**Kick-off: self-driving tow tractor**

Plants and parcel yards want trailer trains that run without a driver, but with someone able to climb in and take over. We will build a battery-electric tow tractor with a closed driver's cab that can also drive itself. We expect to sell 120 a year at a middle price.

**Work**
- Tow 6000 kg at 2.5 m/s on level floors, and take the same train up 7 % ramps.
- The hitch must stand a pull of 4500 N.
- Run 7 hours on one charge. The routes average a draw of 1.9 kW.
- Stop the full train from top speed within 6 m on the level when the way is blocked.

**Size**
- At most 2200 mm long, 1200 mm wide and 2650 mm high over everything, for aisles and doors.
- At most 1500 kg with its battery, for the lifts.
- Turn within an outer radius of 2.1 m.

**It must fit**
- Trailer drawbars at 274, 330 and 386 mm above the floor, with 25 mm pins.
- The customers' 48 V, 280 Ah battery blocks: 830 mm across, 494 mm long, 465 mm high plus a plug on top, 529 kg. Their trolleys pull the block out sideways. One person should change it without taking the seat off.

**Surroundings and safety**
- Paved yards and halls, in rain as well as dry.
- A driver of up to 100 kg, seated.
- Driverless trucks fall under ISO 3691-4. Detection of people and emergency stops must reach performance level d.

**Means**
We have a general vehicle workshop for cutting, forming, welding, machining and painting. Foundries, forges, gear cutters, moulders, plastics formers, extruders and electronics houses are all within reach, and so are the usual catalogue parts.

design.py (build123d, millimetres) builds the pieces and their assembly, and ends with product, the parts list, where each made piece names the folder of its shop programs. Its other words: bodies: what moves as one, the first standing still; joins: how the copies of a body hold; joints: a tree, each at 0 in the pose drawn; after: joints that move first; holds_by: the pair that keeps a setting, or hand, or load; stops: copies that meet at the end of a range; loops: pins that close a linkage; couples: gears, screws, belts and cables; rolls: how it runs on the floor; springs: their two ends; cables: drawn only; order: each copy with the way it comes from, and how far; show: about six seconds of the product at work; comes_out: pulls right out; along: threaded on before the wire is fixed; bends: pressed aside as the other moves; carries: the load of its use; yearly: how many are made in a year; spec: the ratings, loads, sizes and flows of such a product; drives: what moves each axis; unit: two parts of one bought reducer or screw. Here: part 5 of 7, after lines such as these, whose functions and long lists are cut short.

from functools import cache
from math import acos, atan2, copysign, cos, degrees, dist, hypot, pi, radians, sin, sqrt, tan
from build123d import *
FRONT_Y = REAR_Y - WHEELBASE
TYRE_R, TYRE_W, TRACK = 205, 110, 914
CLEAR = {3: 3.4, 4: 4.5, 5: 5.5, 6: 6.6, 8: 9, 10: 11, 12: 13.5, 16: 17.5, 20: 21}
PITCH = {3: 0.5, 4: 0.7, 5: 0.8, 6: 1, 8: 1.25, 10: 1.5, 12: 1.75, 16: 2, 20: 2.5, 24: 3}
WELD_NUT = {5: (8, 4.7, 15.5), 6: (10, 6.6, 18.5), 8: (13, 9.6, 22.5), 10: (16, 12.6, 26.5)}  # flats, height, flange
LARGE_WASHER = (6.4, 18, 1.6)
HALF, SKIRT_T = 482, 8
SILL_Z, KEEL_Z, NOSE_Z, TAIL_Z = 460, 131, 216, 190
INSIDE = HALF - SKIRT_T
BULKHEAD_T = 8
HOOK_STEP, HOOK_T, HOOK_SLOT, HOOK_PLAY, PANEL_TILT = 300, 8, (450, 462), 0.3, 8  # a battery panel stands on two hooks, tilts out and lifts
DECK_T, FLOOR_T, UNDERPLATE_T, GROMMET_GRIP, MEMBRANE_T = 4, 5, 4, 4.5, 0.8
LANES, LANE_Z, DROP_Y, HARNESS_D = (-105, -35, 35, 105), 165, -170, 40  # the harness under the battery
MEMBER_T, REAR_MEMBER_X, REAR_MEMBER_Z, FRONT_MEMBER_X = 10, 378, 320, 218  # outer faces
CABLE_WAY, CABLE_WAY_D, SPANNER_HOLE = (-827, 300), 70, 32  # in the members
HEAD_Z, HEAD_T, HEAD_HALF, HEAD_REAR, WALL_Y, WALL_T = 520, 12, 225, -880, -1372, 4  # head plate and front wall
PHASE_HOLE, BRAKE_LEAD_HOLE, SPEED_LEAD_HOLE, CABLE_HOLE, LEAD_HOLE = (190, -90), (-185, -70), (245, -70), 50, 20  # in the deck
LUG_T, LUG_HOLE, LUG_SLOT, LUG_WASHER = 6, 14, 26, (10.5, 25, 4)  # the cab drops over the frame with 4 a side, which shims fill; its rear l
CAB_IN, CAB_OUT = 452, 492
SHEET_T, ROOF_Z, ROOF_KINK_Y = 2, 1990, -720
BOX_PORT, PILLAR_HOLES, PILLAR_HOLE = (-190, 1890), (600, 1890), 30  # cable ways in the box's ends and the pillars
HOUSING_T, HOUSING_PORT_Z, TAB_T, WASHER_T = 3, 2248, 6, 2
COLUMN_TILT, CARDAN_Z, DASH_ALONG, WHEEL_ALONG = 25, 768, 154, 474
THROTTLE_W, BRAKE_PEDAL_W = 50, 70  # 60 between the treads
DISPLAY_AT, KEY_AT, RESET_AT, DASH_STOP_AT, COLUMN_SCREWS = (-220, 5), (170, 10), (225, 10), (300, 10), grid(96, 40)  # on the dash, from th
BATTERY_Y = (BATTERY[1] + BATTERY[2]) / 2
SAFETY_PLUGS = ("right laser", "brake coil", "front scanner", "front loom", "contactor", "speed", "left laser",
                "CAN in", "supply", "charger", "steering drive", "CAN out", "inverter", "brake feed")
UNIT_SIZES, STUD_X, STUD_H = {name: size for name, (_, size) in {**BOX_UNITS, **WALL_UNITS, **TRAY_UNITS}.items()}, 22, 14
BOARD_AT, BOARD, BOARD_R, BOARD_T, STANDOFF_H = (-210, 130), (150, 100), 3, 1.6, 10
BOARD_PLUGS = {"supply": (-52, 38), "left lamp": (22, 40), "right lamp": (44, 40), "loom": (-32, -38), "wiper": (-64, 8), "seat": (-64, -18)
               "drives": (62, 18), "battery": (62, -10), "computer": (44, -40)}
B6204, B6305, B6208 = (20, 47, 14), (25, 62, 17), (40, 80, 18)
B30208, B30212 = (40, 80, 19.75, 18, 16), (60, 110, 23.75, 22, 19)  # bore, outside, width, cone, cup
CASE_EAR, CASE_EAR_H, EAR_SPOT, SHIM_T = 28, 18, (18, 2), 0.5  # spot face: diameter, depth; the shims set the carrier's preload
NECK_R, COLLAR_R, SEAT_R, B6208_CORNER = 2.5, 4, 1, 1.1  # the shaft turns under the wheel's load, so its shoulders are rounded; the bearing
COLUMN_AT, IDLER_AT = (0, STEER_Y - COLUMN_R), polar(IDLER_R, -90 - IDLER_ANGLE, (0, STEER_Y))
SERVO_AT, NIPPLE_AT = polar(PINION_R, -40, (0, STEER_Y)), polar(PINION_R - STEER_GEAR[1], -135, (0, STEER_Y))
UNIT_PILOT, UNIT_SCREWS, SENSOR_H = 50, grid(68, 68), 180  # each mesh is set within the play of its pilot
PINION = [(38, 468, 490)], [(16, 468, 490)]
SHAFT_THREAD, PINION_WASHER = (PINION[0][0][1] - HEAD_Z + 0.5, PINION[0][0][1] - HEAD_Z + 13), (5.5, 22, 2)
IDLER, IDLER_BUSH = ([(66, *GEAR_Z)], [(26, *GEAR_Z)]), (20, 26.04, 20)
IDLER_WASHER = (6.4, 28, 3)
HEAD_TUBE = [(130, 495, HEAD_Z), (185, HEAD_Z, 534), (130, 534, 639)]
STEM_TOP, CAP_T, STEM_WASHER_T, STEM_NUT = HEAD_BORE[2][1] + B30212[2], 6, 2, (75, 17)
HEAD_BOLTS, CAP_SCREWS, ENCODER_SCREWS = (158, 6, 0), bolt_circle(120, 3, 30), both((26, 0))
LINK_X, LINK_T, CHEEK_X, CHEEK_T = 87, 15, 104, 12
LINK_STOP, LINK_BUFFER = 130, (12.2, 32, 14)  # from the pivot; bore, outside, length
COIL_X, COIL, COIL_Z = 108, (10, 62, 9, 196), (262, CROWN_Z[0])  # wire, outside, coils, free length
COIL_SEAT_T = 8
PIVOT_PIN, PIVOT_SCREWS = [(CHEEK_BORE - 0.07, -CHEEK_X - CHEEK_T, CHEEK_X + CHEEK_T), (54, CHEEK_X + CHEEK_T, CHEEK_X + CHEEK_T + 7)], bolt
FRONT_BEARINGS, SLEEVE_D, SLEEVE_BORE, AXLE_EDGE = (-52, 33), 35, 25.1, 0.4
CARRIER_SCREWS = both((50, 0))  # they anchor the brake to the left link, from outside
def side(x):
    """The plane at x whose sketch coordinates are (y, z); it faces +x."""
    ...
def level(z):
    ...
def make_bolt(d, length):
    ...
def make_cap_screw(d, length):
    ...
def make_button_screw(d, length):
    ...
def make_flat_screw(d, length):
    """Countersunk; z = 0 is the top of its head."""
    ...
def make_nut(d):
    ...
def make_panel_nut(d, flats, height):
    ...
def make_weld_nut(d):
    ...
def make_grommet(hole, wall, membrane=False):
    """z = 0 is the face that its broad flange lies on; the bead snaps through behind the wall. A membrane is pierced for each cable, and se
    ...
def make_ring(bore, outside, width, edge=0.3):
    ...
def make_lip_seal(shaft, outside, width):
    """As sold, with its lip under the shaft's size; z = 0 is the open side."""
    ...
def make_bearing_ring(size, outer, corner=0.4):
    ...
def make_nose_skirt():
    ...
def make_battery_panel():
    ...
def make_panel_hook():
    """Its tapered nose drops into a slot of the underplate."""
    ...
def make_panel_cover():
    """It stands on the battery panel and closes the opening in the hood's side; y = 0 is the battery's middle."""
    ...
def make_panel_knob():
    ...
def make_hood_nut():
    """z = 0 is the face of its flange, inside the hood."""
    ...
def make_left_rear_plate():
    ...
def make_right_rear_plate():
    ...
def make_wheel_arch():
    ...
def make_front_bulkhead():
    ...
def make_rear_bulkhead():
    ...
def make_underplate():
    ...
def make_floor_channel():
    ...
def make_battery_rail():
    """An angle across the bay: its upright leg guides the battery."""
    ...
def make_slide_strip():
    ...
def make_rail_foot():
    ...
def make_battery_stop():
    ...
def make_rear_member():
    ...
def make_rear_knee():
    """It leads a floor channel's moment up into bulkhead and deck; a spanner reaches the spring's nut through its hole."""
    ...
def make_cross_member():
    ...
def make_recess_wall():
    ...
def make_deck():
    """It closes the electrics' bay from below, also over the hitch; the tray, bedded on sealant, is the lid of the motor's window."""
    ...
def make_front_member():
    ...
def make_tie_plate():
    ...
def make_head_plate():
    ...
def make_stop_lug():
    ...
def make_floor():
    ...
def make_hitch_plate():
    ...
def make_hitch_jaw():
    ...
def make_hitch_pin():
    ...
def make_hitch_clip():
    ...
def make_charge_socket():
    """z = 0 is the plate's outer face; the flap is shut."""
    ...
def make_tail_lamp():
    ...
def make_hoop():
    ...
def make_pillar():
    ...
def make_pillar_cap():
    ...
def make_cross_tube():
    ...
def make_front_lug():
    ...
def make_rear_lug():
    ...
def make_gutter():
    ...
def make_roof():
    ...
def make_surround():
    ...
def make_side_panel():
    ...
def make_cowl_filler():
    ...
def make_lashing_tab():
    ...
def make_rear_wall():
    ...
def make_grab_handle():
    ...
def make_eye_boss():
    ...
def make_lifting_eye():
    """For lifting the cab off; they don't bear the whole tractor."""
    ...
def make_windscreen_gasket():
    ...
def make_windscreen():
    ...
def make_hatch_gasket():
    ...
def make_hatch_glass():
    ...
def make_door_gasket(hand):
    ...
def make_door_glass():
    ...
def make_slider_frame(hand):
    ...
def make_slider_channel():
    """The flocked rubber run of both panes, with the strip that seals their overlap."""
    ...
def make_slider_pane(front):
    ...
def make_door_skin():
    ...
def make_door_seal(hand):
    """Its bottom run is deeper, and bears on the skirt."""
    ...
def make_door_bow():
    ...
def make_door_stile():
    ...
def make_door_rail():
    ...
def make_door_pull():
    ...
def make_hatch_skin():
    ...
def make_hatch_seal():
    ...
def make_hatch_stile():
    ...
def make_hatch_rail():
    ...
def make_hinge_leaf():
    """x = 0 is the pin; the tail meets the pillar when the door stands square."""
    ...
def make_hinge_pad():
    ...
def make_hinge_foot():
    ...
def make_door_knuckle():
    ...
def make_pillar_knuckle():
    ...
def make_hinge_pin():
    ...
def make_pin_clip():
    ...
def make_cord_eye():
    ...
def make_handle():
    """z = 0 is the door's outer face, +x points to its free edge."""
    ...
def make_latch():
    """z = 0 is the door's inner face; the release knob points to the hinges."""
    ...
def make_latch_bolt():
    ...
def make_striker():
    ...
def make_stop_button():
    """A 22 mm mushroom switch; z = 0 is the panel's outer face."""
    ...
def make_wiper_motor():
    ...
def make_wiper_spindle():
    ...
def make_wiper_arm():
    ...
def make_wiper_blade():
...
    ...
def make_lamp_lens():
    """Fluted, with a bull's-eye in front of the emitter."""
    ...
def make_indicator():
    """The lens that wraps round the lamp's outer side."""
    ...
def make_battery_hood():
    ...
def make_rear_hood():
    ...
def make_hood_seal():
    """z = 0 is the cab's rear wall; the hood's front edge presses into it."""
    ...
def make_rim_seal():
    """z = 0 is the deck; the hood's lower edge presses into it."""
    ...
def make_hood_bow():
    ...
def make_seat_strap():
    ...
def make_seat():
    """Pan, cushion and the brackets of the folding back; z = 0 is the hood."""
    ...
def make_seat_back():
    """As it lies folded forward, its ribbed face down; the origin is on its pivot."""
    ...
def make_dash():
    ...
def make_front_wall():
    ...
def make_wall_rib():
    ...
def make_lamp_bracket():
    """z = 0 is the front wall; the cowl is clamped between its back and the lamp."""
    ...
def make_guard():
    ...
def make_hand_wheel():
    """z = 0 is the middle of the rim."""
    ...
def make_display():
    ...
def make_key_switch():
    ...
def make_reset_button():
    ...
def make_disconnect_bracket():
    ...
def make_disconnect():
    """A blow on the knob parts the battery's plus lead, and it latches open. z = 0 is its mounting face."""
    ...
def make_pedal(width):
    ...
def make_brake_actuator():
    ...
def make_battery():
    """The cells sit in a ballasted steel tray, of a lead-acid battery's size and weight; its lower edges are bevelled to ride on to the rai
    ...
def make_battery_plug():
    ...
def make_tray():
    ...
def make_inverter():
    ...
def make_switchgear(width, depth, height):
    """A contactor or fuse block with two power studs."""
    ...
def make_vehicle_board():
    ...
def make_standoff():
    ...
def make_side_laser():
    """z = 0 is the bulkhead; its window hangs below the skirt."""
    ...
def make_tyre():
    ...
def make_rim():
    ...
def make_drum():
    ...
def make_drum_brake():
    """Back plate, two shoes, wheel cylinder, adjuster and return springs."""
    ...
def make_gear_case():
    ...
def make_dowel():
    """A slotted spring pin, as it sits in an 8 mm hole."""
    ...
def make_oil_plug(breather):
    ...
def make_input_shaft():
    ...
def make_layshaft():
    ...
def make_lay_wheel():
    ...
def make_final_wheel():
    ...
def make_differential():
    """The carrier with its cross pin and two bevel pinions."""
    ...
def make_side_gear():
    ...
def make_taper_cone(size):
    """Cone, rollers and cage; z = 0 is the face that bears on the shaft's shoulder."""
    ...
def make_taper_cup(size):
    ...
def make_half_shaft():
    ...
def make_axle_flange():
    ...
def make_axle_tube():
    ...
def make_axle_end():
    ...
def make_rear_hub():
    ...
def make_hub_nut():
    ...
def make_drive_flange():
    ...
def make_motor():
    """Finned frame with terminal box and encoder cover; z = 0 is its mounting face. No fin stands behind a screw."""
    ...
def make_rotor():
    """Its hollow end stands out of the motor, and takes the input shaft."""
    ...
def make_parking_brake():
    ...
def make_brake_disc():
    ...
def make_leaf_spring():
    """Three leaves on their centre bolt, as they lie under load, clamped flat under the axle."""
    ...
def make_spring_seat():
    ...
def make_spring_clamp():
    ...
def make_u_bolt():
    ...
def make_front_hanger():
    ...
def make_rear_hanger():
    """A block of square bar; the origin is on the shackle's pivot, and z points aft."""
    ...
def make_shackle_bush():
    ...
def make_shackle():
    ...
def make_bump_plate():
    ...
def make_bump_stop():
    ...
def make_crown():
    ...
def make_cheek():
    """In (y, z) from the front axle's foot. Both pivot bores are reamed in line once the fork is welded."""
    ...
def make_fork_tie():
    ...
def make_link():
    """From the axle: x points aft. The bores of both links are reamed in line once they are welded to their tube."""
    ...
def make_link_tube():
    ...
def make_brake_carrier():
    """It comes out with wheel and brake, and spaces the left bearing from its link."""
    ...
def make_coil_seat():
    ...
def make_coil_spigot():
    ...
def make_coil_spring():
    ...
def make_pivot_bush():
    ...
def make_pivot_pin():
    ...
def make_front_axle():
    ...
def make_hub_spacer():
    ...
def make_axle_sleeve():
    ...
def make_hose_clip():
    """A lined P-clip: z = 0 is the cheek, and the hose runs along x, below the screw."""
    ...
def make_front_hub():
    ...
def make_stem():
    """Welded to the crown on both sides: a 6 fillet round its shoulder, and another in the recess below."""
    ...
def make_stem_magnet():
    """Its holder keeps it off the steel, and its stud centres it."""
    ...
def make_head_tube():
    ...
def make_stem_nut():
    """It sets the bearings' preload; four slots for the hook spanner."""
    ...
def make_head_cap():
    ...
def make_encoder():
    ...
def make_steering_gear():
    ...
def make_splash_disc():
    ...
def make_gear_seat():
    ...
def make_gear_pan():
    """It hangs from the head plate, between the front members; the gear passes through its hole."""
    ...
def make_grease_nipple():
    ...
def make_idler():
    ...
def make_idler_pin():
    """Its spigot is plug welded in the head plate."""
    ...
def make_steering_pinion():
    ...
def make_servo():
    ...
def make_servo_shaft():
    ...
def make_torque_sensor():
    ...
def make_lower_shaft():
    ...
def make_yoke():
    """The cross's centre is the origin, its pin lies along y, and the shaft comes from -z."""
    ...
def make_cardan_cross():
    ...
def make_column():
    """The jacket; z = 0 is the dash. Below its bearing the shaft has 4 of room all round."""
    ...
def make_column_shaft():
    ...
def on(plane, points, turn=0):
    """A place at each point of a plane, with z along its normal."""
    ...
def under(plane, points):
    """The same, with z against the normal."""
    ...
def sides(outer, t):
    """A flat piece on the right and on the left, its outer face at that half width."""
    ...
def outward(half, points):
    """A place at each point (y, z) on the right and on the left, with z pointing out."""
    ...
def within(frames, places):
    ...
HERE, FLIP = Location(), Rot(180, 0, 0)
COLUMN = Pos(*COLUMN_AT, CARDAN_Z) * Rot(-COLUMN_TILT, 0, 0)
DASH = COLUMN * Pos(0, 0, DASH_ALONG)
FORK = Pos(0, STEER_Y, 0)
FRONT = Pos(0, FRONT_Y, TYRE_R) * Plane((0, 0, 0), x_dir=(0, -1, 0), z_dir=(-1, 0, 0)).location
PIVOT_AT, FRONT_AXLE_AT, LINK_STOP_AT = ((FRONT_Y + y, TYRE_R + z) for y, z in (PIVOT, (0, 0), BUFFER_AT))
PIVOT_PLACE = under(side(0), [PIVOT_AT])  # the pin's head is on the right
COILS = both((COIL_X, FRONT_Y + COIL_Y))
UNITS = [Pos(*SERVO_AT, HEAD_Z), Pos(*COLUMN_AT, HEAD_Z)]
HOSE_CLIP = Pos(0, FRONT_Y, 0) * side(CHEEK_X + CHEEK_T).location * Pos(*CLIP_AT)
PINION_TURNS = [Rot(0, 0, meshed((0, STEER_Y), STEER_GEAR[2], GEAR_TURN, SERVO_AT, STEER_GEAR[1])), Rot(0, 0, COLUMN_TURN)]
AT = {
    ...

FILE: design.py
    "Cap screw": on(FORK * Pos(0, 0, HEAD_TUBE[2][2] + CAP_T), CAP_SCREWS),
    "Encoder": [FORK * Pos(0, 0, HEAD_TUBE[2][2] + CAP_T)],
    "Encoder screw": on(FORK * Pos(0, 0, HEAD_TUBE[2][2] + CAP_T + 4), ENCODER_SCREWS),
    "Link": [Pos(0, FRONT_Y, TYRE_R) * p for p in sides(LINK_X + LINK_T, LINK_T)],
    "Link tube": on(side(-LINK_X), [PIVOT_AT]),
    "Coil seat": on(level(COIL_Z[0] - COIL_SEAT_T), COILS),
    "Coil spigot": on(level(COIL_Z[0]), COILS) + under(level(COIL_Z[1]), COILS),
    "Coil spring": on(level(COIL_Z[0]), COILS),
    "Pivot bush": outward(LINK_X, [PIVOT_AT]),
    "Pivot pin": PIVOT_PLACE,
    "Pivot screw": within(PIVOT_PLACE, on(level(PIVOT_PIN[1][2]), PIVOT_SCREWS)),

    "Link buffer": outward(LINK_X + LINK_T, [LINK_STOP_AT]),
    "Buffer screw": outward(LINK_X + LINK_T + LINK_BUFFER[2], [LINK_STOP_AT]),
    "Hose clip": [HOSE_CLIP],
    "Clip screw": [HOSE_CLIP * Pos(0, 0, 2)],
    "Front axle": [FRONT],
    "Axle nut": outward(LINK_X + LINK_T, [FRONT_AXLE_AT]),
    "Brake carrier": [FRONT],
    "Carrier screw": within([FRONT], under(level(-LINK_X - LINK_T), CARRIER_SCREWS)),
    "Hub spacer": [FRONT],
    "Axle sleeve": [FRONT],
    "Front inner ring": [FRONT * Pos(0, 0, z) for z in FRONT_BEARINGS],
    "Front outer ring": [FRONT * Pos(0, 0, z) for z in FRONT_BEARINGS],
    "Front hub": [FRONT],
    "Servo": UNITS[:1],
    "Servo shaft": [UNITS[0] * PINION_TURNS[0]],
    "Torque sensor": UNITS[1:],
    "Lower shaft": [UNITS[1] * PINION_TURNS[1]],
    "Unit screw": within(UNITS, on(level(10), UNIT_SCREWS)),
    "Steering pinion": [Pos(*p) * turn for p, turn in zip((SERVO_AT, COLUMN_AT), PINION_TURNS)],
    "Pinion washer": under(level(PINION[0][0][1]), [SERVO_AT, COLUMN_AT]),
    "Pinion screw": under(level(PINION[0][0][1] - PINION_WASHER[2]), [SERVO_AT, COLUMN_AT]),
    "Yoke": [Pos(*COLUMN_AT, CARDAN_Z) * PINION_TURNS[1], COLUMN * FLIP],
    "Cardan cross": [COLUMN],
    "Column": [DASH],
    "Column shaft": [DASH],
    "Column screw": on(DASH * Pos(0, 0, 5), COLUMN_SCREWS),
}

if __name__ == "__main__":
    assembly = Compound(children=[
        *[place * make_nose_skirt() for place in AT["Nose skirt"]],  # Nose skirt
        *[place * make_battery_panel() for place in AT["Battery panel"]],  # Battery panel
        *[place * make_panel_hook() for place in AT["Panel hook"]],  # Panel hook
        *[place * make_panel_cover() for place in AT["Panel cover"]],  # Panel cover
        *[place * make_panel_knob() for place in AT["Panel knob"]],  # Panel knob
        *[place * make_hood_nut() for place in AT["Hood nut"]],  # Hood nut
        *[place * make_left_rear_plate() for place in AT["Left rear plate"]],  # Left rear plate
        *[place * make_right_rear_plate() for place in AT["Right rear plate"]],  # Right rear plate
        *[place * make_wheel_arch() for place in AT["Wheel arch"]],  # Wheel arch
        *[place * make_front_bulkhead() for place in AT["Front bulkhead"]],  # Front bulkhead
        *[place * make_rear_bulkhead() for place in AT["Rear bulkhead"]],  # Rear bulkhead
        *[place * make_underplate() for place in AT["Underplate"]],  # Underplate
        *[place * make_floor_channel() for place in AT["Floor channel"]],  # Floor channel
        *[place * make_battery_rail() for place in AT["Battery rail"]],  # Battery rail
        *[place * make_rail_foot() for place in AT["Rail foot"]],  # Rail foot
        *[place * make_slide_strip() for place in AT["Slide strip"]],  # Slide strip
        *[place * make_flat_screw(5, 12) for place in AT["Strip screw"]],  # Strip screw
        *[place * make_rear_member() for place in AT["Rear member"]],  # Rear member
        *[place * make_rear_knee() for place in AT["Rear knee"]],  # Rear knee
        *[place * make_cross_member() for place in AT["Cross member"]],  # Cross member
        *[place * make_recess_wall() for place in AT["Recess wall"]],  # Recess wall
        *[place * make_deck() for place in AT["Deck"]],  # Deck
        *[place * make_front_member() for place in AT["Front member"]],  # Front member
        *[place * make_tie_plate() for place in AT["Tie plate"]],  # Tie plate
        *[place * make_head_plate() for place in AT["Head plate"]],  # Head plate
        *[place * make_stop_lug() for place in AT["Stop lug"]],  # Stop lug
        *[place * make_idler_pin() for place in AT["Idler pin"]],  # Idler pin
        *[place * make_floor() for place in AT["Floor"]],  # Floor
        *[place * make_weld_nut(8) for place in AT["Deck nut"]],  # Deck nut
        *[place * make_weld_nut(8) for place in AT["Floor nut"]],  # Floor nut
        *[place * make_weld_nut(6) for place in AT["Pedal nut"]],  # Pedal nut
        *[place * make_weld_nut(10) for place in AT["Cab nut"]],  # Cab nut
        *[place * make_grommet(LEAD_HOLE, GROMMET_GRIP, True) for place in AT["Lead grommet"]],  # Lead grommet
        *[place * make_grommet(HARNESS_D, GROMMET_GRIP, True) for place in AT["Harness grommet"]],  # Harness grommet
        *[place * make_grommet(HARNESS_D, BULKHEAD_T) for place in AT["Bulkhead grommet"]],  # Bulkhead grommet
        *[place * make_grommet(CABLE_WAY_D, MEMBER_T) for place in AT["Member grommet"]],  # Member grommet
        *[place * make_grommet(CABLE_HOLE, DECK_T, True) for place in AT["Phase grommet"]],  # Phase grommet
        *[place * make_hitch_plate() for place in AT["Hitch plate"]],  # Hitch plate
        *[place * make_hitch_jaw() for place in AT["Hitch jaw"]],  # Hitch jaw
        *[place * make_bolt(16, 55) for place in AT["Hitch bolt"]],  # Hitch bolt
        *[place * make_nut(16) for place in AT["Hitch nut"]],  # Hitch nut
        *[place * make_hitch_pin() for place in AT["Hitch pin"]],  # Hitch pin
        *[place * make_hitch_clip() for place in AT["Hitch clip"]],  # Hitch clip
        *[place * make_charge_socket() for place in AT["Charge socket"]],  # Charge socket
        *[place * make_button_screw(5, 12) for place in AT["Charge screw"]],  # Charge screw
        *[place * make_tail_lamp() for place in AT["Tail lamp"]],  # Tail lamp
        *[place * make_button_screw(5, 12) for place in AT["Tail lamp screw"]],  # Tail lamp screw
        *[place * make_hoop() for place in AT["Hoop"]],  # Hoop
        *[place * make_pillar() for place in AT["Pillar"]],  # Pillar
        *[place * make_pillar_cap() for place in AT["Pillar cap"]],  # Pillar cap
        *[place * make_cross_tube() for place in AT["Cross tube"]],  # Cross tube
        *[place * make_front_lug() for place in AT["Front lug"]],  # Front lug
        *[place * make_rear_lug() for place in AT["Rear lug"]],  # Rear lug
        *[place * make_ring(CLEAR[10], 28, CAB_OUT - LUG_T - HALF, 0) for place in AT["Cab shim"]],  # Cab shim
        *[place * make_ring(*LUG_WASHER) for place in AT["Cab washer"]],  # Cab washer
        *[place * make_cap_screw(10, 35) for place in AT["Cab bolt"]],  # Cab bolt
        *[place * make_gutter() for place in AT["Gutter"]],  # Gutter
        *[place * make_roof() for place in AT["Roof"]],  # Roof
        *[place * make_surround() for place in AT["Surround"]],  # Surround
        *[place * make_side_panel() for place in AT["Side panel"]],  # Side panel
        *[place * make_cowl_filler() for place in AT["Cowl filler"]],  # Cowl filler
        *[place * make_soffit() for place in AT["Soffit"]],  # Soffit
        *[place * make_brow_seal() for place in AT["Brow seal"]],  # Brow seal
        *[place * make_rear_wall() for place in AT["Rear wall"]],  # Rear wall
        *[place * make_lashing_tab() for place in AT["Lashing tab"]],  # Lashing tab
        *[place * make_grab_handle() for place in AT["Grab handle"]],  # Grab handle
        *[place * make_eye_boss() for place in AT["Eye boss"]],  # Eye boss
        *[place * make_lifting_eye() for place in AT["Lifting eye"]],  # Lifting eye
        *[place * make_windscreen_gasket() for place in AT["Windscreen gasket"]],  # Windscreen gasket
        *[place * make_windscreen() for place in AT["Windscreen"]],  # Windscreen
        *[place * make_door_skin() for place in AT["Door skin"]],  # Door skin
        *[place * make_door_bow() for place in AT["Door bow"]],  # Door bow
        *[place * make_door_stile() for place in AT["Door stile"]],  # Door stile
        *[place * make_door_rail() for place in AT["Door rail"]],  # Door rail
        *[place * make_door_pull() for place in AT["Door pull"]],  # Door pull
        *[place * make_door_seal(-1) for place in AT["Right door seal"]],  # Right door seal
        *[place * make_door_seal(1) for place in AT["Left door seal"]],  # Left door seal
        *[place * make_door_gasket(-1) for place in AT["Right door gasket"]],  # Right door gasket
        *[place * make_door_gasket(1) for place in AT["Left door gasket"]],  # Left door gasket
        *[place * make_door_glass() for place in AT["Door glass"]],  # Door glass
        *[place * make_slider_frame(-1) for place in AT["Right slider frame"]],  # Right slider frame
        *[place * make_slider_frame(1) for place in AT["Left slider frame"]],  # Left slider frame
        *[place * make_slider_channel() for place in AT["Slider channel"]],  # Slider channel
        *[place * make_slider_pane(True) for place in AT["Front pane"]],  # Front pane
        *[place * make_slider_pane(False) for place in AT["Rear pane"]],  # Rear pane
        *[place * make_hatch_skin() for place in AT["Hatch skin"]],  # Hatch skin
        *[place * make_hatch_stile() for place in AT["Hatch stile"]],  # Hatch stile
        *[place * make_hatch_rail() for place in AT["Hatch rail"]],  # Hatch rail
        *[place * make_hatch_seal() for place in AT["Hatch seal"]],  # Hatch seal
        *[place * make_hatch_gasket() for place in AT["Hatch gasket"]],  # Hatch gasket
        *[place * make_hatch_glass() for place in AT["Hatch glass"]],  # Hatch glass
        *[place * make_hinge_leaf() for place in AT["Hinge leaf"]],  # Hinge leaf
        *[place * make_hinge_pad() for place in AT["Hinge pad"]],  # Hinge pad
        *[place * make_hinge_foot() for place in AT["Hinge foot"]],  # Hinge foot
        *[place * make_door_knuckle() for place in AT["Door knuckle"]],  # Door knuckle
        *[place * make_pillar_knuckle() for place in AT["Pillar knuckle"]],  # Pillar knuckle
        *[place * make_hinge_pin() for place in AT["Hinge pin"]],  # Hinge pin
        *[place * make_pin_clip() for place in AT["Pin clip"]],  # Pin clip
        *[place * make_cord_eye() for place in AT["Cord eye"]],  # Cord eye
        *[place * make_handle() for place in AT["Handle"]],  # Handle
        *[place * make_latch() for place in AT["Latch"]],  # Latch
        *[place * make_latch_bolt() for place in AT["Latch bolt"]],  # Latch bolt
        *[place * make_cap_screw(6, 60) for place in AT["Latch screw"]],  # Latch screw
        *[place * make_striker() for place in AT["Striker"]],  # Striker
        *[place * make_stop_button() for place in AT["Stop button"]],  # Stop button
        *[place * make_panel_nut(22, 27, 5) for place in AT["Switch nut"]],  # Switch nut
        *[place * make_wiper_motor() for place in AT["Wiper motor"]],  # Wiper motor
        *[place * make_wiper_spindle() for place in AT["Wiper spindle"]],  # Wiper spindle
        *[place * make_nut(6) for place in AT["Arm nut"]],  # Arm nut
        *[place * make_panel_nut(16, 24, 7) for place in AT["Wiper nut"]],  # Wiper nut
        *[place * make_ring(8.1, 22, WASHER_T, 0) for place in AT["Mirror washer"]],  # Mirror washer
        *[place * make_bolt(8, 16) for place in AT["Mirror screw"]],  # Mirror screw
        *[place * make_nut(8) for place in AT["Mirror nut"]],  # Mirror nut
        *[place * make_wiper_arm() for place in AT["Wiper arm"]],  # Wiper arm
        *[place * make_wiper_blade() for place in AT["Wiper blade"]],  # Wiper blade
        *[place * make_computer_box() for place in AT["Computer box"]],  # Computer box
        *[place * make_box_end() for place in AT["Box end"]],  # Box end
        *[place * make_box_lid() for place in AT["Box lid"]],  # Box lid
        *[place * make_button_screw(5, 10) for place in AT["Lid screw"]],  # Lid screw
        *[place * make_box_filter() for place in AT["Box filter"]],  # Box filter
        *[place * make_button_screw(5, 25) for place in AT["Filter screw"]],  # Filter screw
        *[place * make_weld_nut(5) for place in AT["Box nut"]],  # Box nut
        *[place * make_grommet(CABLE_HOLE, SHEET_T) for place in AT["Box grommet"]],  # Box grommet
        *[place * make_grommet(PILLAR_HOLE, HOUSING_T) for place in AT["Pillar grommet"]],  # Pillar grommet
        *[place * make_unit(*UNIT_SIZES["Computer"]) for place in AT["Computer"]],  # Computer
        *[place * make_unit(*UNIT_SIZES["Ethernet switch"]) for place in AT["Ethernet switch"]],  # Ethernet switch
        *[place * make_unit(*UNIT_SIZES["Radio"]) for place in AT["Radio"]],  # Radio
        *[place * make_button_screw(5, 12) for place in AT["Box unit screw"]],  # Box unit screw
        *[place * make_mast_rail() for place in AT["Mast rail"]],  # Mast rail
        *[place * make_mast_cross_rail() for place in AT["Mast cross rail"]],  # Mast cross rail
        *[place * make_rack_rail() for place in AT["Rack rail"]],  # Rack rail
        *[place * make_rack_cross_rail() for place in AT["Rack cross rail"]],  # Rack cross rail
        *[place * make_ring(8.4, 24, WASHER_T, 0) for place in AT["Rail washer"]],  # Rail washer
        *[place * make_cap_screw(8, 45) for place in AT["Rail screw"]],  # Rail screw
        *[place * make_mast_spacer() for place in AT["Mast spacer"]],  # Mast spacer
        *[place * make_rack_spacer() for place in AT["Rack spacer"]],  # Rack spacer
        *[place * make_cap_screw(8, 70) for place in AT["Mast bolt"]],  # Mast bolt
        *[place * make_cap_screw(8, 120) for place in AT["Rack bolt"]],  # Rack bolt
        *[place * make_ring(8.1, 22, WASHER_T, 0) for place in AT["Roof washer"]],  # Roof washer
        *[place * make_nut(8) for place in AT["Roof nut"]],  # Roof nut
        *[place * make_mast_foot() for place in AT["Mast foot"]],  # Mast foot
        *[place * make_cap_screw(6, 12) for place in AT["Foot bolt"]],  # Foot bolt
        *[place * make_slot_nut() for place in AT["Foot nut"]],  # Foot nut
        *[place * make_mast_post() for place in AT["Mast post"]],  # Mast post
        *[place * make_platform() for place in AT["Platform"]],  # Platform
        *[place * make_mast_housing() for place in AT["Mast housing"]],  # Mast housing
        *[place * make_housing_back() for place in AT["Housing back"]],  # Housing back
        *[place * make_housing_tab() for place in AT["Housing tab"]],  # Housing tab
        *[place * make_lead_clamp() for place in AT["Lead clamp"]],  # Lead clamp
        *[place * make_cap_screw(6, 45) for place in AT["Lead clamp screw"]],  # Lead clamp screw
        *[place * make_nut(6) for place in AT["Lead clamp nut"]],  # Lead clamp nut
        *[place * make_sensor_hood() for place in AT["Sensor hood"]],  # Sensor hood
        *[place * make_button_screw(5, 10) for place in AT["Hood screw"]],  # Hood screw
        *[place * make_lidar() for place in AT["Lidar"]],  # Lidar
        *[place * make_button_screw(5, 10) for place in AT["Lidar screw"]],  # Lidar screw
        *[place * make_front_scanner() for place in AT["Front scanner"]],  # Front scanner
        *[place * make_button_screw(5, 10) for place in AT["Scanner screw"]],  # Scanner screw
        *[place * make_gland() for place in AT["Gland"]],  # Gland
        *[place * make_panel_nut(25, 32, 6) for place in AT["Gland nut"]],  # Gland nut
        *[place * make_antenna() for place in AT["Antenna"]],  # Antenna
        *[place * make_panel_nut(16, 24, 7) for place in AT["Antenna nut"]],  # Antenna nut
        *[place * make_cowl() for place in AT["Cowl"]],  # Cowl
        *[place * make_headlamp() for place in AT["Headlamp"]],  # Headlamp
        *[place * make_lamp_lens() for place in AT["Lamp lens"]],  # Lamp lens
        *[place * make_indicator() for place in AT["Indicator"]],  # Indicator
        *[place * make_nut(6) for place in AT["Lamp nut"]],  # Lamp nut
        *[place * make_lamp_bracket() for place in AT["Lamp bracket"]],  # Lamp bracket
        *[place * make_front_wall() for place in AT["Front wall"]],  # Front wall
        *[place * make_wall_rib() for place in AT["Wall rib"]],  # Wall rib
        *[place * make_weld_nut(5) for place in AT["Wall nut"]],  # Wall nut
        *[place * make_dash() for place in AT["Dash"]],  # Dash
        *[place * make_guard() for place in AT["Guard"]],  # Guard
        *[place * make_button_screw(6, 12) for place in AT["Guard screw"]],  # Guard screw
        *[place * make_battery_hood() for place in AT["Battery hood"]],  # Battery hood
        *[place * make_rear_hood() for place in AT["Rear hood"]],  # Rear hood
        *[place * make_hood_seal() for place in AT["Hood seal"]],  # Hood seal
        *[place * make_rim_seal() for place in AT["Rim seal"]],  # Rim seal
        *[place * make_hood_bow() for place in AT["Hood bow"]],  # Hood bow
        *[place * make_ring(*LARGE_WASHER, 0) for place in AT["Rear hood washer"]],  # Rear hood washer
        *[place * make_button_screw(6, 12) for place in AT["Rear hood screw"]],  # Rear hood screw
        *[place * make_seat_strap() for place in AT["Seat strap"]],  # Seat strap
        *[place * make_bolt(8, 25) for place in AT["Strap bolt"]],  # Strap bolt
        *[place * make_disconnect_bracket() for place in AT["Disconnect bracket"]],  # Disconnect bracket
        *[place * make_disconnect() for place in AT["Disconnect"]],  # Disconnect
        *[place * make_button_screw(5, 12) for place in AT["Disconnect screw"]],  # Disconnect screw
        *[place * make_seat() for place in AT["Seat"]],  # Seat
        *[place * make_seat_back() for place in AT["Seat back"]],  # Seat back
        *[place * make_bolt(8, 20) for place in AT["Seat bolt"]],  # Seat bolt
        *[place * make_hand_wheel() for place in AT["Hand wheel"]],  # Hand wheel
        *[place * make_cap_screw(8, 20) for place in AT["Hand wheel screw"]],  # Hand wheel screw
        *[place * make_display() for place in AT["Display"]],  # Display
        *[place * make_button_screw(5, 10) for place in AT["Display screw"]],  # Display screw
        *[place * make_key_switch() for place in AT["Key switch"]],  # Key switch
        *[place * make_reset_button() for place in AT["Reset button"]],  # Reset button
        *[place * make_stop_button() for place in AT["Dash stop"]],  # Dash stop
        *[place * make_unit(*UNIT_SIZES["Junction box"]) for place in AT["Junction box"]],  # Junction box
        *[place * make_unit(*UNIT_SIZES["Horn"]) for place in AT["Horn"]],  # Horn
        *[place * make_button_screw(5, 12) for place in AT["Wall screw"]],  # Wall screw
        *[place * make_pedal(THROTTLE_W) for place in AT["Throttle"]],  # Throttle
        *[place * make_pedal(BRAKE_PEDAL_W) for place in AT["Brake pedal"]],  # Brake pedal
        *[place * make_brake_actuator() for place in AT["Brake actuator"]],  # Brake actuator
        *[place * make_cap_screw(6, 16) for place in AT["Floor screw"]],  # Floor screw
        *[place * make_battery() for place in AT["Battery"]],  # Battery
        *[place * make_battery_plug() for place in AT["Battery plug"]],  # Battery plug
        *[place * make_battery_stop() for place in AT["Battery stop"]],  # Battery stop
        *[place * make_bolt(12, 25) for place in AT["Battery bolt"]],  # Battery bolt
        *[place * make_tray() for place in AT["Tray"]],  # Tray
        *[place * make_bolt(8, 25) for place in AT["Tray bolt"]],  # Tray bolt
        *[place * make_inverter() for place in AT["Inverter"]],  # Inverter
        *[place * make_cap_screw(6, 20) for place in AT["Inverter screw"]],  # Inverter screw
        *[place * make_unit(*UNIT_SIZES["Steering drive"]) for place in AT["Steering drive"]],  # Steering drive
        *[place * make_unit(*UNIT_SIZES["Sensor converter"]) for place in AT["Sensor converter"]],  # Sensor converter
        *[place * make_unit(*UNIT_SIZES["Lamp converter"]) for place in AT["Lamp converter"]],  # Lamp converter
        *[place * make_unit(*UNIT_SIZES["Safety relay"]) for place in AT["Safety relay"]],  # Safety relay
        *[place * make_unit(*UNIT_SIZES["Fuse box"]) for place in AT["Fuse box"]],  # Fuse box
        *[place * make_switchgear(*UNIT_SIZES["Contactor"]) for place in AT["Contactor"]],  # Contactor
        *[place * make_switchgear(*UNIT_SIZES["Main fuse"]) for place in AT["Main fuse"]],  # Main fuse
        *[place * make_switchgear(*UNIT_SIZES["Charge fuse"]) for place in AT["Charge fuse"]],  # Charge fuse
        *[place * make_button_screw(5, 10) for place in AT["Tray screw"]],  # Tray screw
        *[place * make_standoff() for place in AT["Standoff"]],  # Standoff
        *[place * make_vehicle_board() for place in AT["Vehicle board"]],  # Vehicle board
        *[place * make_cap_screw(4, 6) for place in AT["Board screw"]],  # Board screw
        *[place * make_side_laser() for place in AT["Side laser"]],  # Side laser
        *[place * make_cap_screw(6, 12) for place in AT["Laser screw"]],  # Laser screw
        *[place * make_tyre() for place in AT["Tyre"]],  # Tyre
        *[place * make_rim() for place in AT["Rim"]],  # Rim
        *[place * make_bolt(12, 30) for place in AT["Wheel bolt"]],  # Wheel bolt
        *[place * make_drum() for place in AT["Drum"]],  # Drum
        *[place * make_drum_brake() for place in AT["Drum brake"]],  # Drum brake
        *[place * make_bolt(8, 16) for place in AT["Brake screw"]],  # Brake screw
        *[place * make_gear_case() for place in AT["Gear case"]],  # Gear case
        *[place * make_cap_screw(8, 50) for place in AT["Case bolt"]],  # Case bolt
        *[place * make_nut(8) for place in AT["Case nut"]],  # Case nut
        *[place * make_dowel() for place in AT["Dowel"]],  # Dowel
        *[place * make_oil_plug(True) for place in AT["Breather"]],  # Breather
        *[place * make_oil_plug(False) for place in AT["Oil plug"]],  # Oil plug
        *[place * make_input_shaft() for place in AT["Input shaft"]],  # Input shaft
        *[place * make_bearing_ring(B6204, False) for place in AT["Input inner ring"]],  # Input inner ring
        *[place * make_bearing_ring(B6204, True) for place in AT["Input outer ring"]],  # Input outer ring
        *[place * make_lip_seal(20, 35, 6) for place in AT["Input seal"]],  # Input seal
        *[place * make_layshaft() for place in AT["Layshaft"]],  # Layshaft
        *[place * make_lay_wheel() for place in AT["Lay wheel"]],  # Lay wheel
        *[place * make_bearing_ring(B6305, False) for place in AT["Lay inner ring"]],  # Lay inner ring
        *[place * make_bearing_ring(B6305, True) for place in AT["Lay outer ring"]],  # Lay outer ring
        *[place * make_final_wheel() for place in AT["Final wheel"]],  # Final wheel
        *[place * make_bolt(10, 45) for place in AT["Final bolt"]],  # Final bolt
        *[place * make_differential() for place in AT["Differential"]],  # Differential
        *[place * make_side_gear() for place in AT["Side gear"]],  # Side gear
        *[place * make_ring(70, 79.8, SHIM_T, 0) for place in AT["Carrier shim"]],  # Carrier shim
        *[place * make_taper_cone(B30208) for place in AT["Carrier cone"]],  # Carrier cone
        *[place * make_taper_cup(B30208) for place in AT["Carrier cup"]],  # Carrier cup
        *[place * make_drive_flange() for place in AT["Drive flange"]],  # Drive flange
        *[place * make_cap_screw(8, 20) for place in AT["Drive flange screw"]],  # Drive flange screw
        *[place * make_motor() for place in AT["Motor"]],  # Motor
        *[place * make_rotor() for place in AT["Rotor"]],  # Rotor
        *[place * make_parking_brake() for place in AT["Parking brake"]],  # Parking brake
        *[place * make_brake_disc() for place in AT["Brake disc"]],  # Brake disc
        *[place * make_cap_screw(8, 30) for place in AT["Motor screw"]],  # Motor screw
        *[place * make_axle_flange() for place in AT["Axle flange"]],  # Axle flange
        *[place * make_cap_screw(10, 25) for place in AT["Flange screw"]],  # Flange screw
        *[place * make_axle_tube() for place in AT["Axle tube"]],  # Axle tube
        *[place * make_axle_end() for place in AT["Axle end"]],  # Axle end
        *[place * make_lip_seal(35, 47, 7) for place in AT["Axle seal"]],  # Axle seal
        *[place * make_half_shaft() for place in AT["Half shaft"]],  # Half shaft
        *[place * make_bearing_ring(B6208, False, B6208_CORNER) for place in AT["Wheel inner ring"]],  # Wheel inner ring
        *[place * make_bearing_ring(B6208, True) for place in AT["Wheel outer ring"]],  # Wheel outer ring
        *[place * make_rear_hub() for place in AT["Rear hub"]],  # Rear hub
        *[place * make_hub_nut() for place in AT["Hub nut"]],  # Hub nut
        *[place * make_spring_seat() for place in AT["Spring seat"]],  # Spring seat
        *[place * make_leaf_spring() for place in AT["Leaf spring"]],  # Leaf spring
        *[place * make_spring_clamp() for place in AT["Spring clamp"]],  # Spring clamp
        *[place * make_u_bolt() for place in AT["U-bolt"]],  # U-bolt
        *[place * make_nut(10) for place in AT["Clamp nut"]],  # Clamp nut
        *[place * make_front_hanger() for place in AT["Front hanger"]],  # Front hanger
        *[place * make_rear_hanger() for place in AT["Rear hanger"]],  # Rear hanger
        *[place * make_shackle_bush() for place in AT["Shackle bush"]],  # Shackle bush
        *[place * make_shackle() for place in AT["Shackle"]],  # Shackle
        *[place * make_bolt(12, 90) for place in AT["Eye bolt"]],  # Eye bolt
        *[place * make_nut(12) for place in AT["Eye nut"]],  # Eye nut
        *[place * make_bump_plate() for place in AT["Bump plate"]],  # Bump plate
        *[place * make_bump_stop() for place in AT["Bump stop"]],  # Bump stop
        *[place * make_crown() for place in AT["Crown"]],  # Crown
        *[place * make_cheek() for place in AT["Cheek"]],  # Cheek
        *[place * make_fork_tie() for place in AT["Fork tie"]],  # Fork tie
        *[place * make_stem() for place in AT["Stem"]],  # Stem
        *[place * make_splash_disc() for place in AT["Splash disc"]],  # Splash disc
        *[place * make_gear_seat() for place in AT["Gear seat"]],  # Gear seat
        *[place * make_steering_gear() for place in AT["Steering gear"]],  # Steering gear
        *[place * make_cap_screw(10, 55) for place in AT["Gear screw"]],  # Gear screw
        *[place * make_cap_screw(12, 16) for place in AT["Stop screw"]],  # Stop screw
        *[place * make_gear_pan() for place in AT["Gear pan"]],  # Gear pan
        *[place * make_button_screw(6, 12) for place in AT["Pan screw"]],  # Pan screw
        *[place * make_grease_nipple() for place in AT["Grease nipple"]],  # Grease nipple
        *[place * make_idler() for place in AT["Idler"]],  # Idler
        *[place * make_ring(*IDLER_BUSH) for place in AT["Idler bush"]],  # Idler bush
        *[place * make_ring(*IDLER_WASHER) for place in AT["Idler washer"]],  # Idler washer
        *[place * make_button_screw(6, 12) for place in AT["Idler screw"]],  # Idler screw
        *[place * make_head_tube() for place in AT["Head tube"]],  # Head tube
        *[place * make_cap_screw(10, 25) for place in AT["Head bolt"]],  # Head bolt
        *[place * make_taper_cone(B30212) for place in AT["Stem cone"]],  # Stem cone
        *[place * make_taper_cup(B30212) for place in AT["Stem cup"]],  # Stem cup
        *[place * make_lip_seal(80, 110, 10) for place in AT["Stem seal"]],  # Stem seal
        *[place * make_ring(55.3, 72, STEM_WASHER_T) for place in AT["Stem washer"]],  # Stem washer
        *[place * make_stem_nut() for place in AT["Stem nut"]],  # Stem nut
        *[place * make_stem_magnet() for place in AT["Stem magnet"]],  # Stem magnet
        *[place * make_head_cap() for place in AT["Head cap"]],  # Head cap
        *[place * make_button_screw(5, 12) for place in AT["Cap screw"]],  # Cap screw
        *[place * make_encoder() for place in AT["Encoder"]],  # Encoder
        *[place * make_button_screw(5, 10) for place in AT["Encoder screw"]],  # Encoder screw
        *[place * make_link() for place in AT["Link"]],  # Link
        *[place * make_link_tube() for place in AT["Link tube"]],  # Link tube
        *[place * make_coil_seat() for place in AT["Coil seat"]],  # Coil seat
        *[place * make_coil_spigot() for place in AT["Coil spigot"]],  # Coil spigot
        *[place * make_coil_spring() for place in AT["Coil spring"]],  # Coil spring
        *[place * make_pivot_bush() for place in AT["Pivot bush"]],  # Pivot bush
        *[place * make_pivot_pin() for place in AT["Pivot pin"]],  # Pivot pin
        *[place * make_cap_screw(6, 16) for place in AT["Pivot screw"]],  # Pivot screw
        *[place * make_ring(*LINK_BUFFER, 1) for place in AT["Link buffer"]],  # Link buffer
        *[place * make_cap_screw(12, 25) for place in AT["Buffer screw"]],  # Buffer screw
        *[place * make_hose_clip() for place in AT["Hose clip"]],  # Hose clip
        *[place * make_button_screw(6, 12) for place in AT["Clip screw"]],  # Clip screw
        *[place * make_front_axle() for place in AT["Front axle"]],  # Front axle
        *[place * make_hub_nut() for place in AT["Axle nut"]],  # Axle nut
        *[place * make_brake_carrier() for place in AT["Brake carrier"]],  # Brake carrier
        *[place * make_cap_screw(10, 25) for place in AT["Carrier screw"]],  # Carrier screw
        *[place * make_hub_spacer() for place in AT["Hub spacer"]],  # Hub spacer
        *[place * make_axle_sleeve() for place in AT["Axle sleeve"]],  # Axle sleeve
        *[place * make_bearing_ring(B6305, False) for place in AT["Front inner ring"]],  # Front inner ring
        *[place * make_bearing_ring(B6305, True) for place in AT["Front outer ring"]],  # Front outer ring
        *[place * make_front_hub() for place in AT["Front hub"]],  # Front hub
        *[place * make_servo() for place in AT["Servo"]],  # Servo
        *[place * make_servo_shaft() for place in AT["Servo shaft"]],  # Servo shaft
        *[place * make_torque_sensor() for place in AT["Torque sensor"]],  # Torque sensor
        *[place * make_lower_shaft() for place in AT["Lower shaft"]],  # Lower shaft
        *[place * make_cap_screw(6, 20) for place in AT["Unit screw"]],  # Unit screw
        *[place * make_steering_pinion() for place in AT["Steering pinion"]],  # Steering pinion
        *[place * make_ring(*PINION_WASHER) for place in AT["Pinion washer"]],  # Pinion washer
        *[place * make_cap_screw(5, 12) for place in AT["Pinion screw"]],  # Pinion screw

        *[place * make_yoke() for place in AT["Yoke"]],  # Yoke
        *[place * make_cardan_cross() for place in AT["Cardan cross"]],  # Cardan cross
        *[place * make_column() for place in AT["Column"]],  # Column
        *[place * make_column_shaft() for place in AT["Column shaft"]],  # Column shaft
        *[place * make_cap_screw(6, 12) for place in AT["Column screw"]],  # Column screw
    ])


# ======== The product

BLACK, BLUE, ZINC, STEEL = "#2b2c2e paint", "#0f4cb8 paint", "zinc steel", "steel"
RUBBER, PLASTIC, ALLOY = "black rubber", "black plastic", "aluminium"
S235, S355, DC01, CASE_STEEL = "mild steel S235", "structural steel S355", "steel DC01", "case-hardening steel 16MnCr5"
BEARING_STEEL = "bearing steel 100Cr6"
UP, DOWN, LEFT, RIGHT, AFT, AHEAD = (0, 0, 1), (0, 0, -1), (1, 0, 0), (-1, 0, 0), (0, 1, 0), (0, -1, 0)


def made(folder, material, finish, **more):
    return {"folder": folder, "material": material, "finish": finish, **more}


def bought(name, finish=None, material=None, grams=None, **more):
    return {"bought": name, **{k: v for k, v in (("finish", finish), ("material", material), ("grams", grams)) if v}, **more}


def weld_nut(d):
    return bought(f"flange weld nut ISO 21670 M{d}", STEEL, "cold-heading steel C10C", threads=threads(d, [(0, 0)], 0, WELD_NUT[d][1]))


def grommet(hole, wall, kind="grommet"):
    return bought(f"{kind} {hole} with a {wall} groove", RUBBER, "rubber EPDM")


def threads(d, points, z0, z1, male=False, pitch=None, plane=Plane.XY):
    end = lambda p, z: list(plane.from_local_coords((*p, z)))
    return [{"male": male, "d": d, "pitch": pitch or PITCH[d], "from": end(p, z0), "to": end(p, z1)} for p in points]


def every(*names):
    return [f"{name}-{k + 1}" for name in names for k in range(len(AT[name]))]


def share(k, of, *names):
    """The k-th of so many equal shares of each piece's copies."""
    return [c for name in names for c in every(name)[(k - 1) * len(AT[name]) // of:k * len(AT[name]) // of]]


def paired(a, b, how="weld"):
    """Joins between two pieces: the copies of the commoner one are shared out, in order, among those of the other."""
    first, second = ([n] if n[-1].isdigit() else every(n) for n in (a, b))
    count = max(len(first), len(second))
    return [[first[k * len(first) // count], second[k * len(second) // count], how] for k in range(count)]


def place_of(copy):
    name, _, k = copy.rpartition("-")
    return AT[name][int(k) - 1]


def spot(copy, *point):
    """A point of a copy, in the product's frame."""
    return list((place_of(copy) * Pos(*point)).position)


def axis_of(copy, way=UP):
    return [round(b - a, 6) for a, b in zip(spot(copy, 0, 0, 0), spot(copy, *way))]


def hinge(name, on, moves, at, axis, span=None, **more):
    return {"name": name, "type": "hinge", "on": on, "moves": moves, "at": list(at), "axis": list(axis), **({"range": list(span)} if span else {}), **more}


def put(names, way=None, travel=80, **more):
    """One step for the named pieces or copies; without a way, they come along their own +z, one step for each direction."""
    copies = [c for n in ([names] if isinstance(names, str) else names) for c in ([n] if n[-1].isdigit() or n[0] == "@" else every(n))]
    steps = {}
    for c in copies:
        steps.setdefault(tuple(way or axis_of(c)), []).append(c)
    return [{"put": same, "from": list(direction), "travel": travel, **more} for direction, same in steps.items()]


def each(names, way=None, travel=80):
    """The same, one copy after another."""
    return [step for n in names for c in ([n] if n[-1].isdigit() else every(n)) for step in put(c, way, travel)]


def round_a_corner(copies, travel, *onward):
    """Along their own +z until they are free, then out of the frame another way."""
    return [{"put": [c], "path": [[travel * v for v in axis_of(c)], *map(list, onward)]} for c in copies]


def group(name, *steps):
    return [{"group": name, "steps": [s for part in steps for s in part]}]


def first(*copies):
    return [{"put": list(copies)}]


def nth(k, *names):
    return [f"{n}-{k}" for n in names]


def half_axle(k):
    """Tube and half shaft of one side: 1 is the right, 2 the left."""
    out = (RIGHT, LEFT)[k - 1]
    back = tuple(-v for v in out)
    return group(f"axle tube {k}", first(f"Axle tube-{k}"), put(f"Axle flange-{k}", back), put(f"Axle end-{k}", out), put(f"Spring seat-{k}", DOWN), put(f"Axle seal-{k}", back)) \
        + put(f"@axle tube {k}", out) + each(share(k, 2, "Flange screw"), None, 30) \
        + group(f"half shaft {k}", first(f"Half shaft-{k}"), put(nth(k, "Wheel inner ring", "Wheel outer ring"), out, 130)) + put(f"@half shaft {k}", out, 480) \
        + put(f"Drum brake-{k}", out, 130) + put(share(k, 3, "Brake screw")) + each(nth(k, "Rear hub", "Hub nut"), out, 120)


def case_half(k):
    return group(f"case half {k}", first(f"Gear case-{k}"), put(nth(k, "Input seal", "Carrier shim"), (LEFT, RIGHT)[k - 1]))


def bearings(*rings):
    """Pressed on both ends of a shaft."""
    return [s for k, out in ((1, RIGHT), (2, LEFT)) for s in put(nth(k, *rings), out)]


def drive_flange(k):
    return [*put(f"Drive flange-{k}", None, 40), *put(share(k, 2, "Drive flange screw"), None, 30)]


def drive_screws(k):
    """Those of the brake (1) or the motor (2)."""
    screws = sorted(share(k, 2, "Motor screw"), key=lambda c: place_of(c).position.Z)
    return [*round_a_corner(screws[:2], 40, (0, 0, -200)), *round_a_corner(screws[2:], 40, (0, 0, 200))]


def by_the_door(copies, *moves):
    """Lifted off its place, and out through the left doorway."""
    return [{"put": copies, "path": [*map(list, moves), [1000, 0, 0]]}]


def battery_panel(k):
    """Hooked in at its foot, swung upright and held by its knob: 1 is the right, 2 the left."""
    s = (-1, 1)[k - 1]
    tilt = {"at": [s * (INSIDE - 2), BATTERY_Y, KEEL_Z + UNDERPLATE_T], "axis": AFT, "angle": s * PANEL_TILT}
    return [*group(f"panel {k}", first(f"Battery panel-{k}"), put(share(k, 2, "Panel hook"), (-s, 0, 0)), put(f"Panel cover-{k}", UP)),
            {"put": [f"@panel {k}"], "turn": tilt, "path": [[0, 0, 14], [s * 150, 0, 0]]}, *put(f"Panel knob-{k}", None, 30)]


def door(k, skin, frame, seal, out, to_window):
    """The bare door is hung first; its latch goes in through the window opening and is set to the striker."""
    inward = tuple(-v for v in out)
    way_in = [[90 * v for v in inward], list(to_window), [300 * v for v in out]]
    hinges = share(k, 3, "Hinge pad") + share(k, 3, "Hinge leaf")
    return [*group(f"door {k}", first(skin), each(frame, inward), put(f"Cord eye-{k}", UP, 20), each(hinges, out), each(share(k, 3, "Door knuckle"), inward), put(seal, out, in_place="opened")),
            *put(f"@door {k}", out, 120), *put(share(k, 3, "Hinge pin"), UP, 100), *put(share(k, 3, "Pin clip"), out, 20), *put(f"Handle-{k}", out),
            {"put": nth(k, "Latch", "Latch bolt"), "path": way_in}, {"put": share(k, 3, "Latch screw"), "path": way_in}]


def side_door(k, hand, out):
    return [*door(k, f"Door skin-{k}", nth(k, "Door bow", "Door stile", "Door rail", "Door pull"), f"{hand} door seal-1", out, (0, 330, 220)),
            *put([f"{hand} door gasket-1", f"Door glass-{k}"], out), *put([f"{hand} slider frame-1", *nth(k, "Slider channel", "Front pane", "Rear pane")], out)]


def frame_steps():
    return [*first("Underplate-1"), *each(["Floor channel", "Rail foot", "Battery rail"], UP), *put(["Rear bulkhead", "Front bulkhead"], UP), *each(["Front hanger", "Rear knee", "Rear member"], AFT, 130), *put("Bump plate", DOWN),
            *put("Cross member", AFT), *put("Rear hanger", DOWN), *put("Recess wall", AFT), *put("Wheel arch", UP), *put("Right rear plate", UP, 400), *put("Left rear plate", UP, 400), *put(share(2, 2, "Cab nut"), None, 20),
            *group("deck", first("Deck-1"), put("Deck nut")), *put("@deck", UP), *put(["Hood bow", "Cord eye-4", "Cord eye-5"], UP), *put("Front member", AHEAD, 130), *put("Tie plate", UP), *put("Nose skirt", AHEAD, 800), *put(share(1, 2, "Cab nut"), None, 20),
            *group("floor", first("Floor-1"), put(["Floor nut", "Pedal nut"])), *put("@floor", UP),
            *group("head plate", first("Head plate-1"), put(["Stop lug", "Idler pin"], DOWN)), *put("@head plate", UP), *put("Front wall", UP), *put(["Lamp bracket", "Wall nut"], AHEAD, 20), *put("Wall rib", UP), *put("Dash", UP),
            *put(["Lead grommet", "Harness grommet", "Phase grommet", "Bulkhead grommet", "Member grommet"], None, 30), *put(["Slide strip", "Rim seal"], UP), *put("Strip screw")]


def axle_steps():
    return [*case_half(2), *first("@case half 2"), *put("Dowel", RIGHT),
            *group("input", first("Input shaft-1"), bearings("Input inner ring", "Input outer ring")),
            *group("carrier", first("Differential-1", *every("Side gear")), put("Final wheel", RIGHT), put("Final bolt"), bearings("Carrier cone", "Carrier cup")),
            *group("gears", first("Layshaft-1"), put("Lay wheel", LEFT), bearings("Lay inner ring", "Lay outer ring"), put("@input", axis_of("Input shaft-1", LEFT)), put("@carrier", axis_of("Input shaft-1", RIGHT))),
            *put("@gears", RIGHT, 220), *case_half(1), *put("@case half 1", RIGHT, 220), *put("Case bolt"), *each(["Case nut"], None, 30), *put(["Oil plug", "Breather"], None, 30), *half_axle(1), *half_axle(2)]


def fork_steps():
    return [*first("Crown-1"), *put("Stem", UP), *put("Cheek", DOWN), *put("Fork tie", DOWN, 300), *put(share(2, 2, "Coil spigot"), DOWN),
            *each(["Splash disc", "Gear seat", "Steering gear"], UP, 200), *put("Gear screw"), *put("Stop screw"),
            *group("arm", first("Link tube-1"), put("Link-1", RIGHT), put("Link-2", LEFT), put("Coil seat", UP), put(share(1, 2, "Coil spigot"), UP), put("Pivot bush", None, 30), put("Coil spring", UP, 40)),
            *put("@arm", DOWN, 300), *put("Pivot pin", None, 250), *put("Pivot screw", None, 30), *each(["Link buffer", "Buffer screw", "Hose clip", "Clip screw"], None, 40)]


def front_wheel_steps():
    """It goes into the finished fork, as at a tyre change: the springs stay on their stops."""
    return [*group("front hub", first("Front hub-1"), put(nth(1, "Front inner ring", "Front outer ring"), LEFT), put("Hub spacer", RIGHT), put(nth(2, "Front inner ring", "Front outer ring"), RIGHT),
                   put("Drum-3", RIGHT, 200), put(["Tyre-3", "Rim-3"], RIGHT, 200), put(share(3, 3, "Wheel bolt")), put("Axle sleeve", RIGHT, 100),
                   group("front brake", first("Brake carrier-1"), put("Drum brake-3", RIGHT), put(share(3, 3, "Brake screw"))), put("@front brake", LEFT, 120)),
            *put("@front hub", DOWN, 420), *put("Front axle", RIGHT, 250), *put("Carrier screw", None, 30), *put("Axle nut", None, 40)]


def cab_steps():
    return [*first("Pillar-1"), *put("Hoop-1", AHEAD), *each(["Cross tube"], LEFT), *put("Pillar-2", LEFT), *put("Hoop-2", AHEAD), *put("Pillar cap", UP), *put("Rear lug", DOWN), *put("Front lug", AHEAD),
            *put("Side panel-1", LEFT), *put("Side panel-2", RIGHT), *put("Cowl filler", AHEAD), *put("Soffit", AHEAD, 200), *put("Surround", AHEAD),
            *group("box", first("Computer box-1"), put("Box nut", None, 30)), *put("@box", DOWN), *put("Box end", DOWN), *put("Roof", UP), *put("Rear wall", AFT), *put("Lashing tab", AFT), *put("Cord eye-6", UP),
            *put("Eye boss", UP), *put("Hinge foot", AFT), *put(share(3, 3, "Pillar knuckle"), AFT), *put("Striker"), *put("Grab handle", AFT),
            *[s for k, out in ((1, RIGHT), (2, LEFT)) for s in put(f"Gutter-{k}", out) + put(share(k, 3, "Pillar knuckle"), out) ],
            *put("Hood seal", AFT), *put("Brow seal", DOWN, 30), *put(["Box grommet", *every("Pillar grommet")[:-1]], None, 30), *put("Lifting eye"), *put(["Windscreen gasket", "Windscreen"]), *put("Stop button"), *put(["Switch nut-1", "Switch nut-2"], None, 50),
            *put(["Wiper motor", "Wiper spindle"], axis_of("Wiper motor-1", DOWN), 45), *put("Wiper nut", None, 40), *put(["Wiper arm", "Wiper blade"], None, 50), *put("Arm nut", None, 20),
            *each(["Mirror washer", "Mirror screw", "Mirror nut"], None, 30), *put("Box filter"), *put("Filter screw"),
            *put(["Computer", "Ethernet switch", "Radio"], None, 200), *put("Box unit screw", None, 240), *put("Box lid", AHEAD), *put("Lid screw"), *put(["Gland", "Antenna"]), *put(["Gland nut", "Antenna nut"], None, 20)]


def mast_steps():
    rails = lambda name, k: [first(f"{name} cross rail-1"), put(f"{name} rail-1", RIGHT), put(f"{name} cross rail-2", LEFT), put(f"{name} rail-2", LEFT), put(share(k, 4, "Rail washer"), None, 20), put(share(k, 2, "Rail screw"))]
    return [*group("post", first("Mast foot-1"), each(["Mast post", "Platform", "Mast housing", "Housing back", "Housing tab"], UP), put(every("Pillar grommet")[-1], None, 30),
                   put("Lead clamp"), put("Lead clamp screw"), put("Lead clamp nut", None, 30)),
            *group("sensors", first("Sensor hood-1"), put("Lidar"), put("Lidar screw"), put("Front scanner", axis_of("Front scanner-1", DOWN), 40), put("Scanner screw")),
            *group("mast", *rails("Mast", 1), put(every("Foot nut")[2:], AHEAD, 140), put(every("Foot nut")[:2], AHEAD, 40), put("@post", UP), put("Foot bolt"), put("@sensors", UP), put("Hood screw")), *group("rack", *rails("Rack", 2)),
            *put(["Mast spacer", "Rack spacer"], UP), *put("@mast", UP), *put("@rack", UP), *put(share(2, 2, "Rail washer"), UP, 20),
            *put("Mast bolt"), *put("Rack bolt", None, 130), *put("Roof washer", None, 25), *put("Roof nut", None, 25)]

# ======== Cables and pipes

RED, ORANGE, YELLOW, GREY = "red rubber", "orange rubber", "yellow rubber", "grey rubber"
LANE_STEP, LOOP_SAG, UNDER_FLOOR, BEHIND_WALL = 7.5, 36, 400, WALL_Y + 62


def cable(d, finish, *corners):
    """Straight runs between corners, joined by bends of over three diameters' radius."""
    points = [Vector(*c) for c in corners]
    ways = [(b - a).normalized() for a, b in zip(points, points[1:])]
    through = [(points[0], ways[0])]
    for p, a, b in zip(points[1:], ways, ways[1:]):
        cut = 3.2 * d * tan(radians(a.get_angle(b) / 2))
        through += [(p - a * cut, a), (p + b * cut, b)] if cut > 0.5 else []
    return {"d": d, "finish": finish, "through": [["chassis", list(p), list(way)] for p, way in through + [(points[-1], ways[-1])]]}


def moved(p, x=None, y=None, z=None):
    return [old if new is None else new for old, new in zip(p, (x, y, z))]


def socket(unit, k):
    return spot(f"{unit}-1", *unit_sockets(*UNIT_SIZES[unit])[k])


def safety(plug):
    return socket("Safety relay", SAFETY_PLUGS.index(plug))


def stud(unit, end, lift=0):
    return spot(f"{unit}-1", end * STUD_X, 0, UNIT_SIZES[unit][2] + STUD_H + lift)


def inverter(point, lift=0):
    return spot("Inverter-1", *point[:2], point[2] + lift)


def board(plug):
    return spot("Vehicle board-1", *BOARD_PLUGS[plug], BOARD_T)
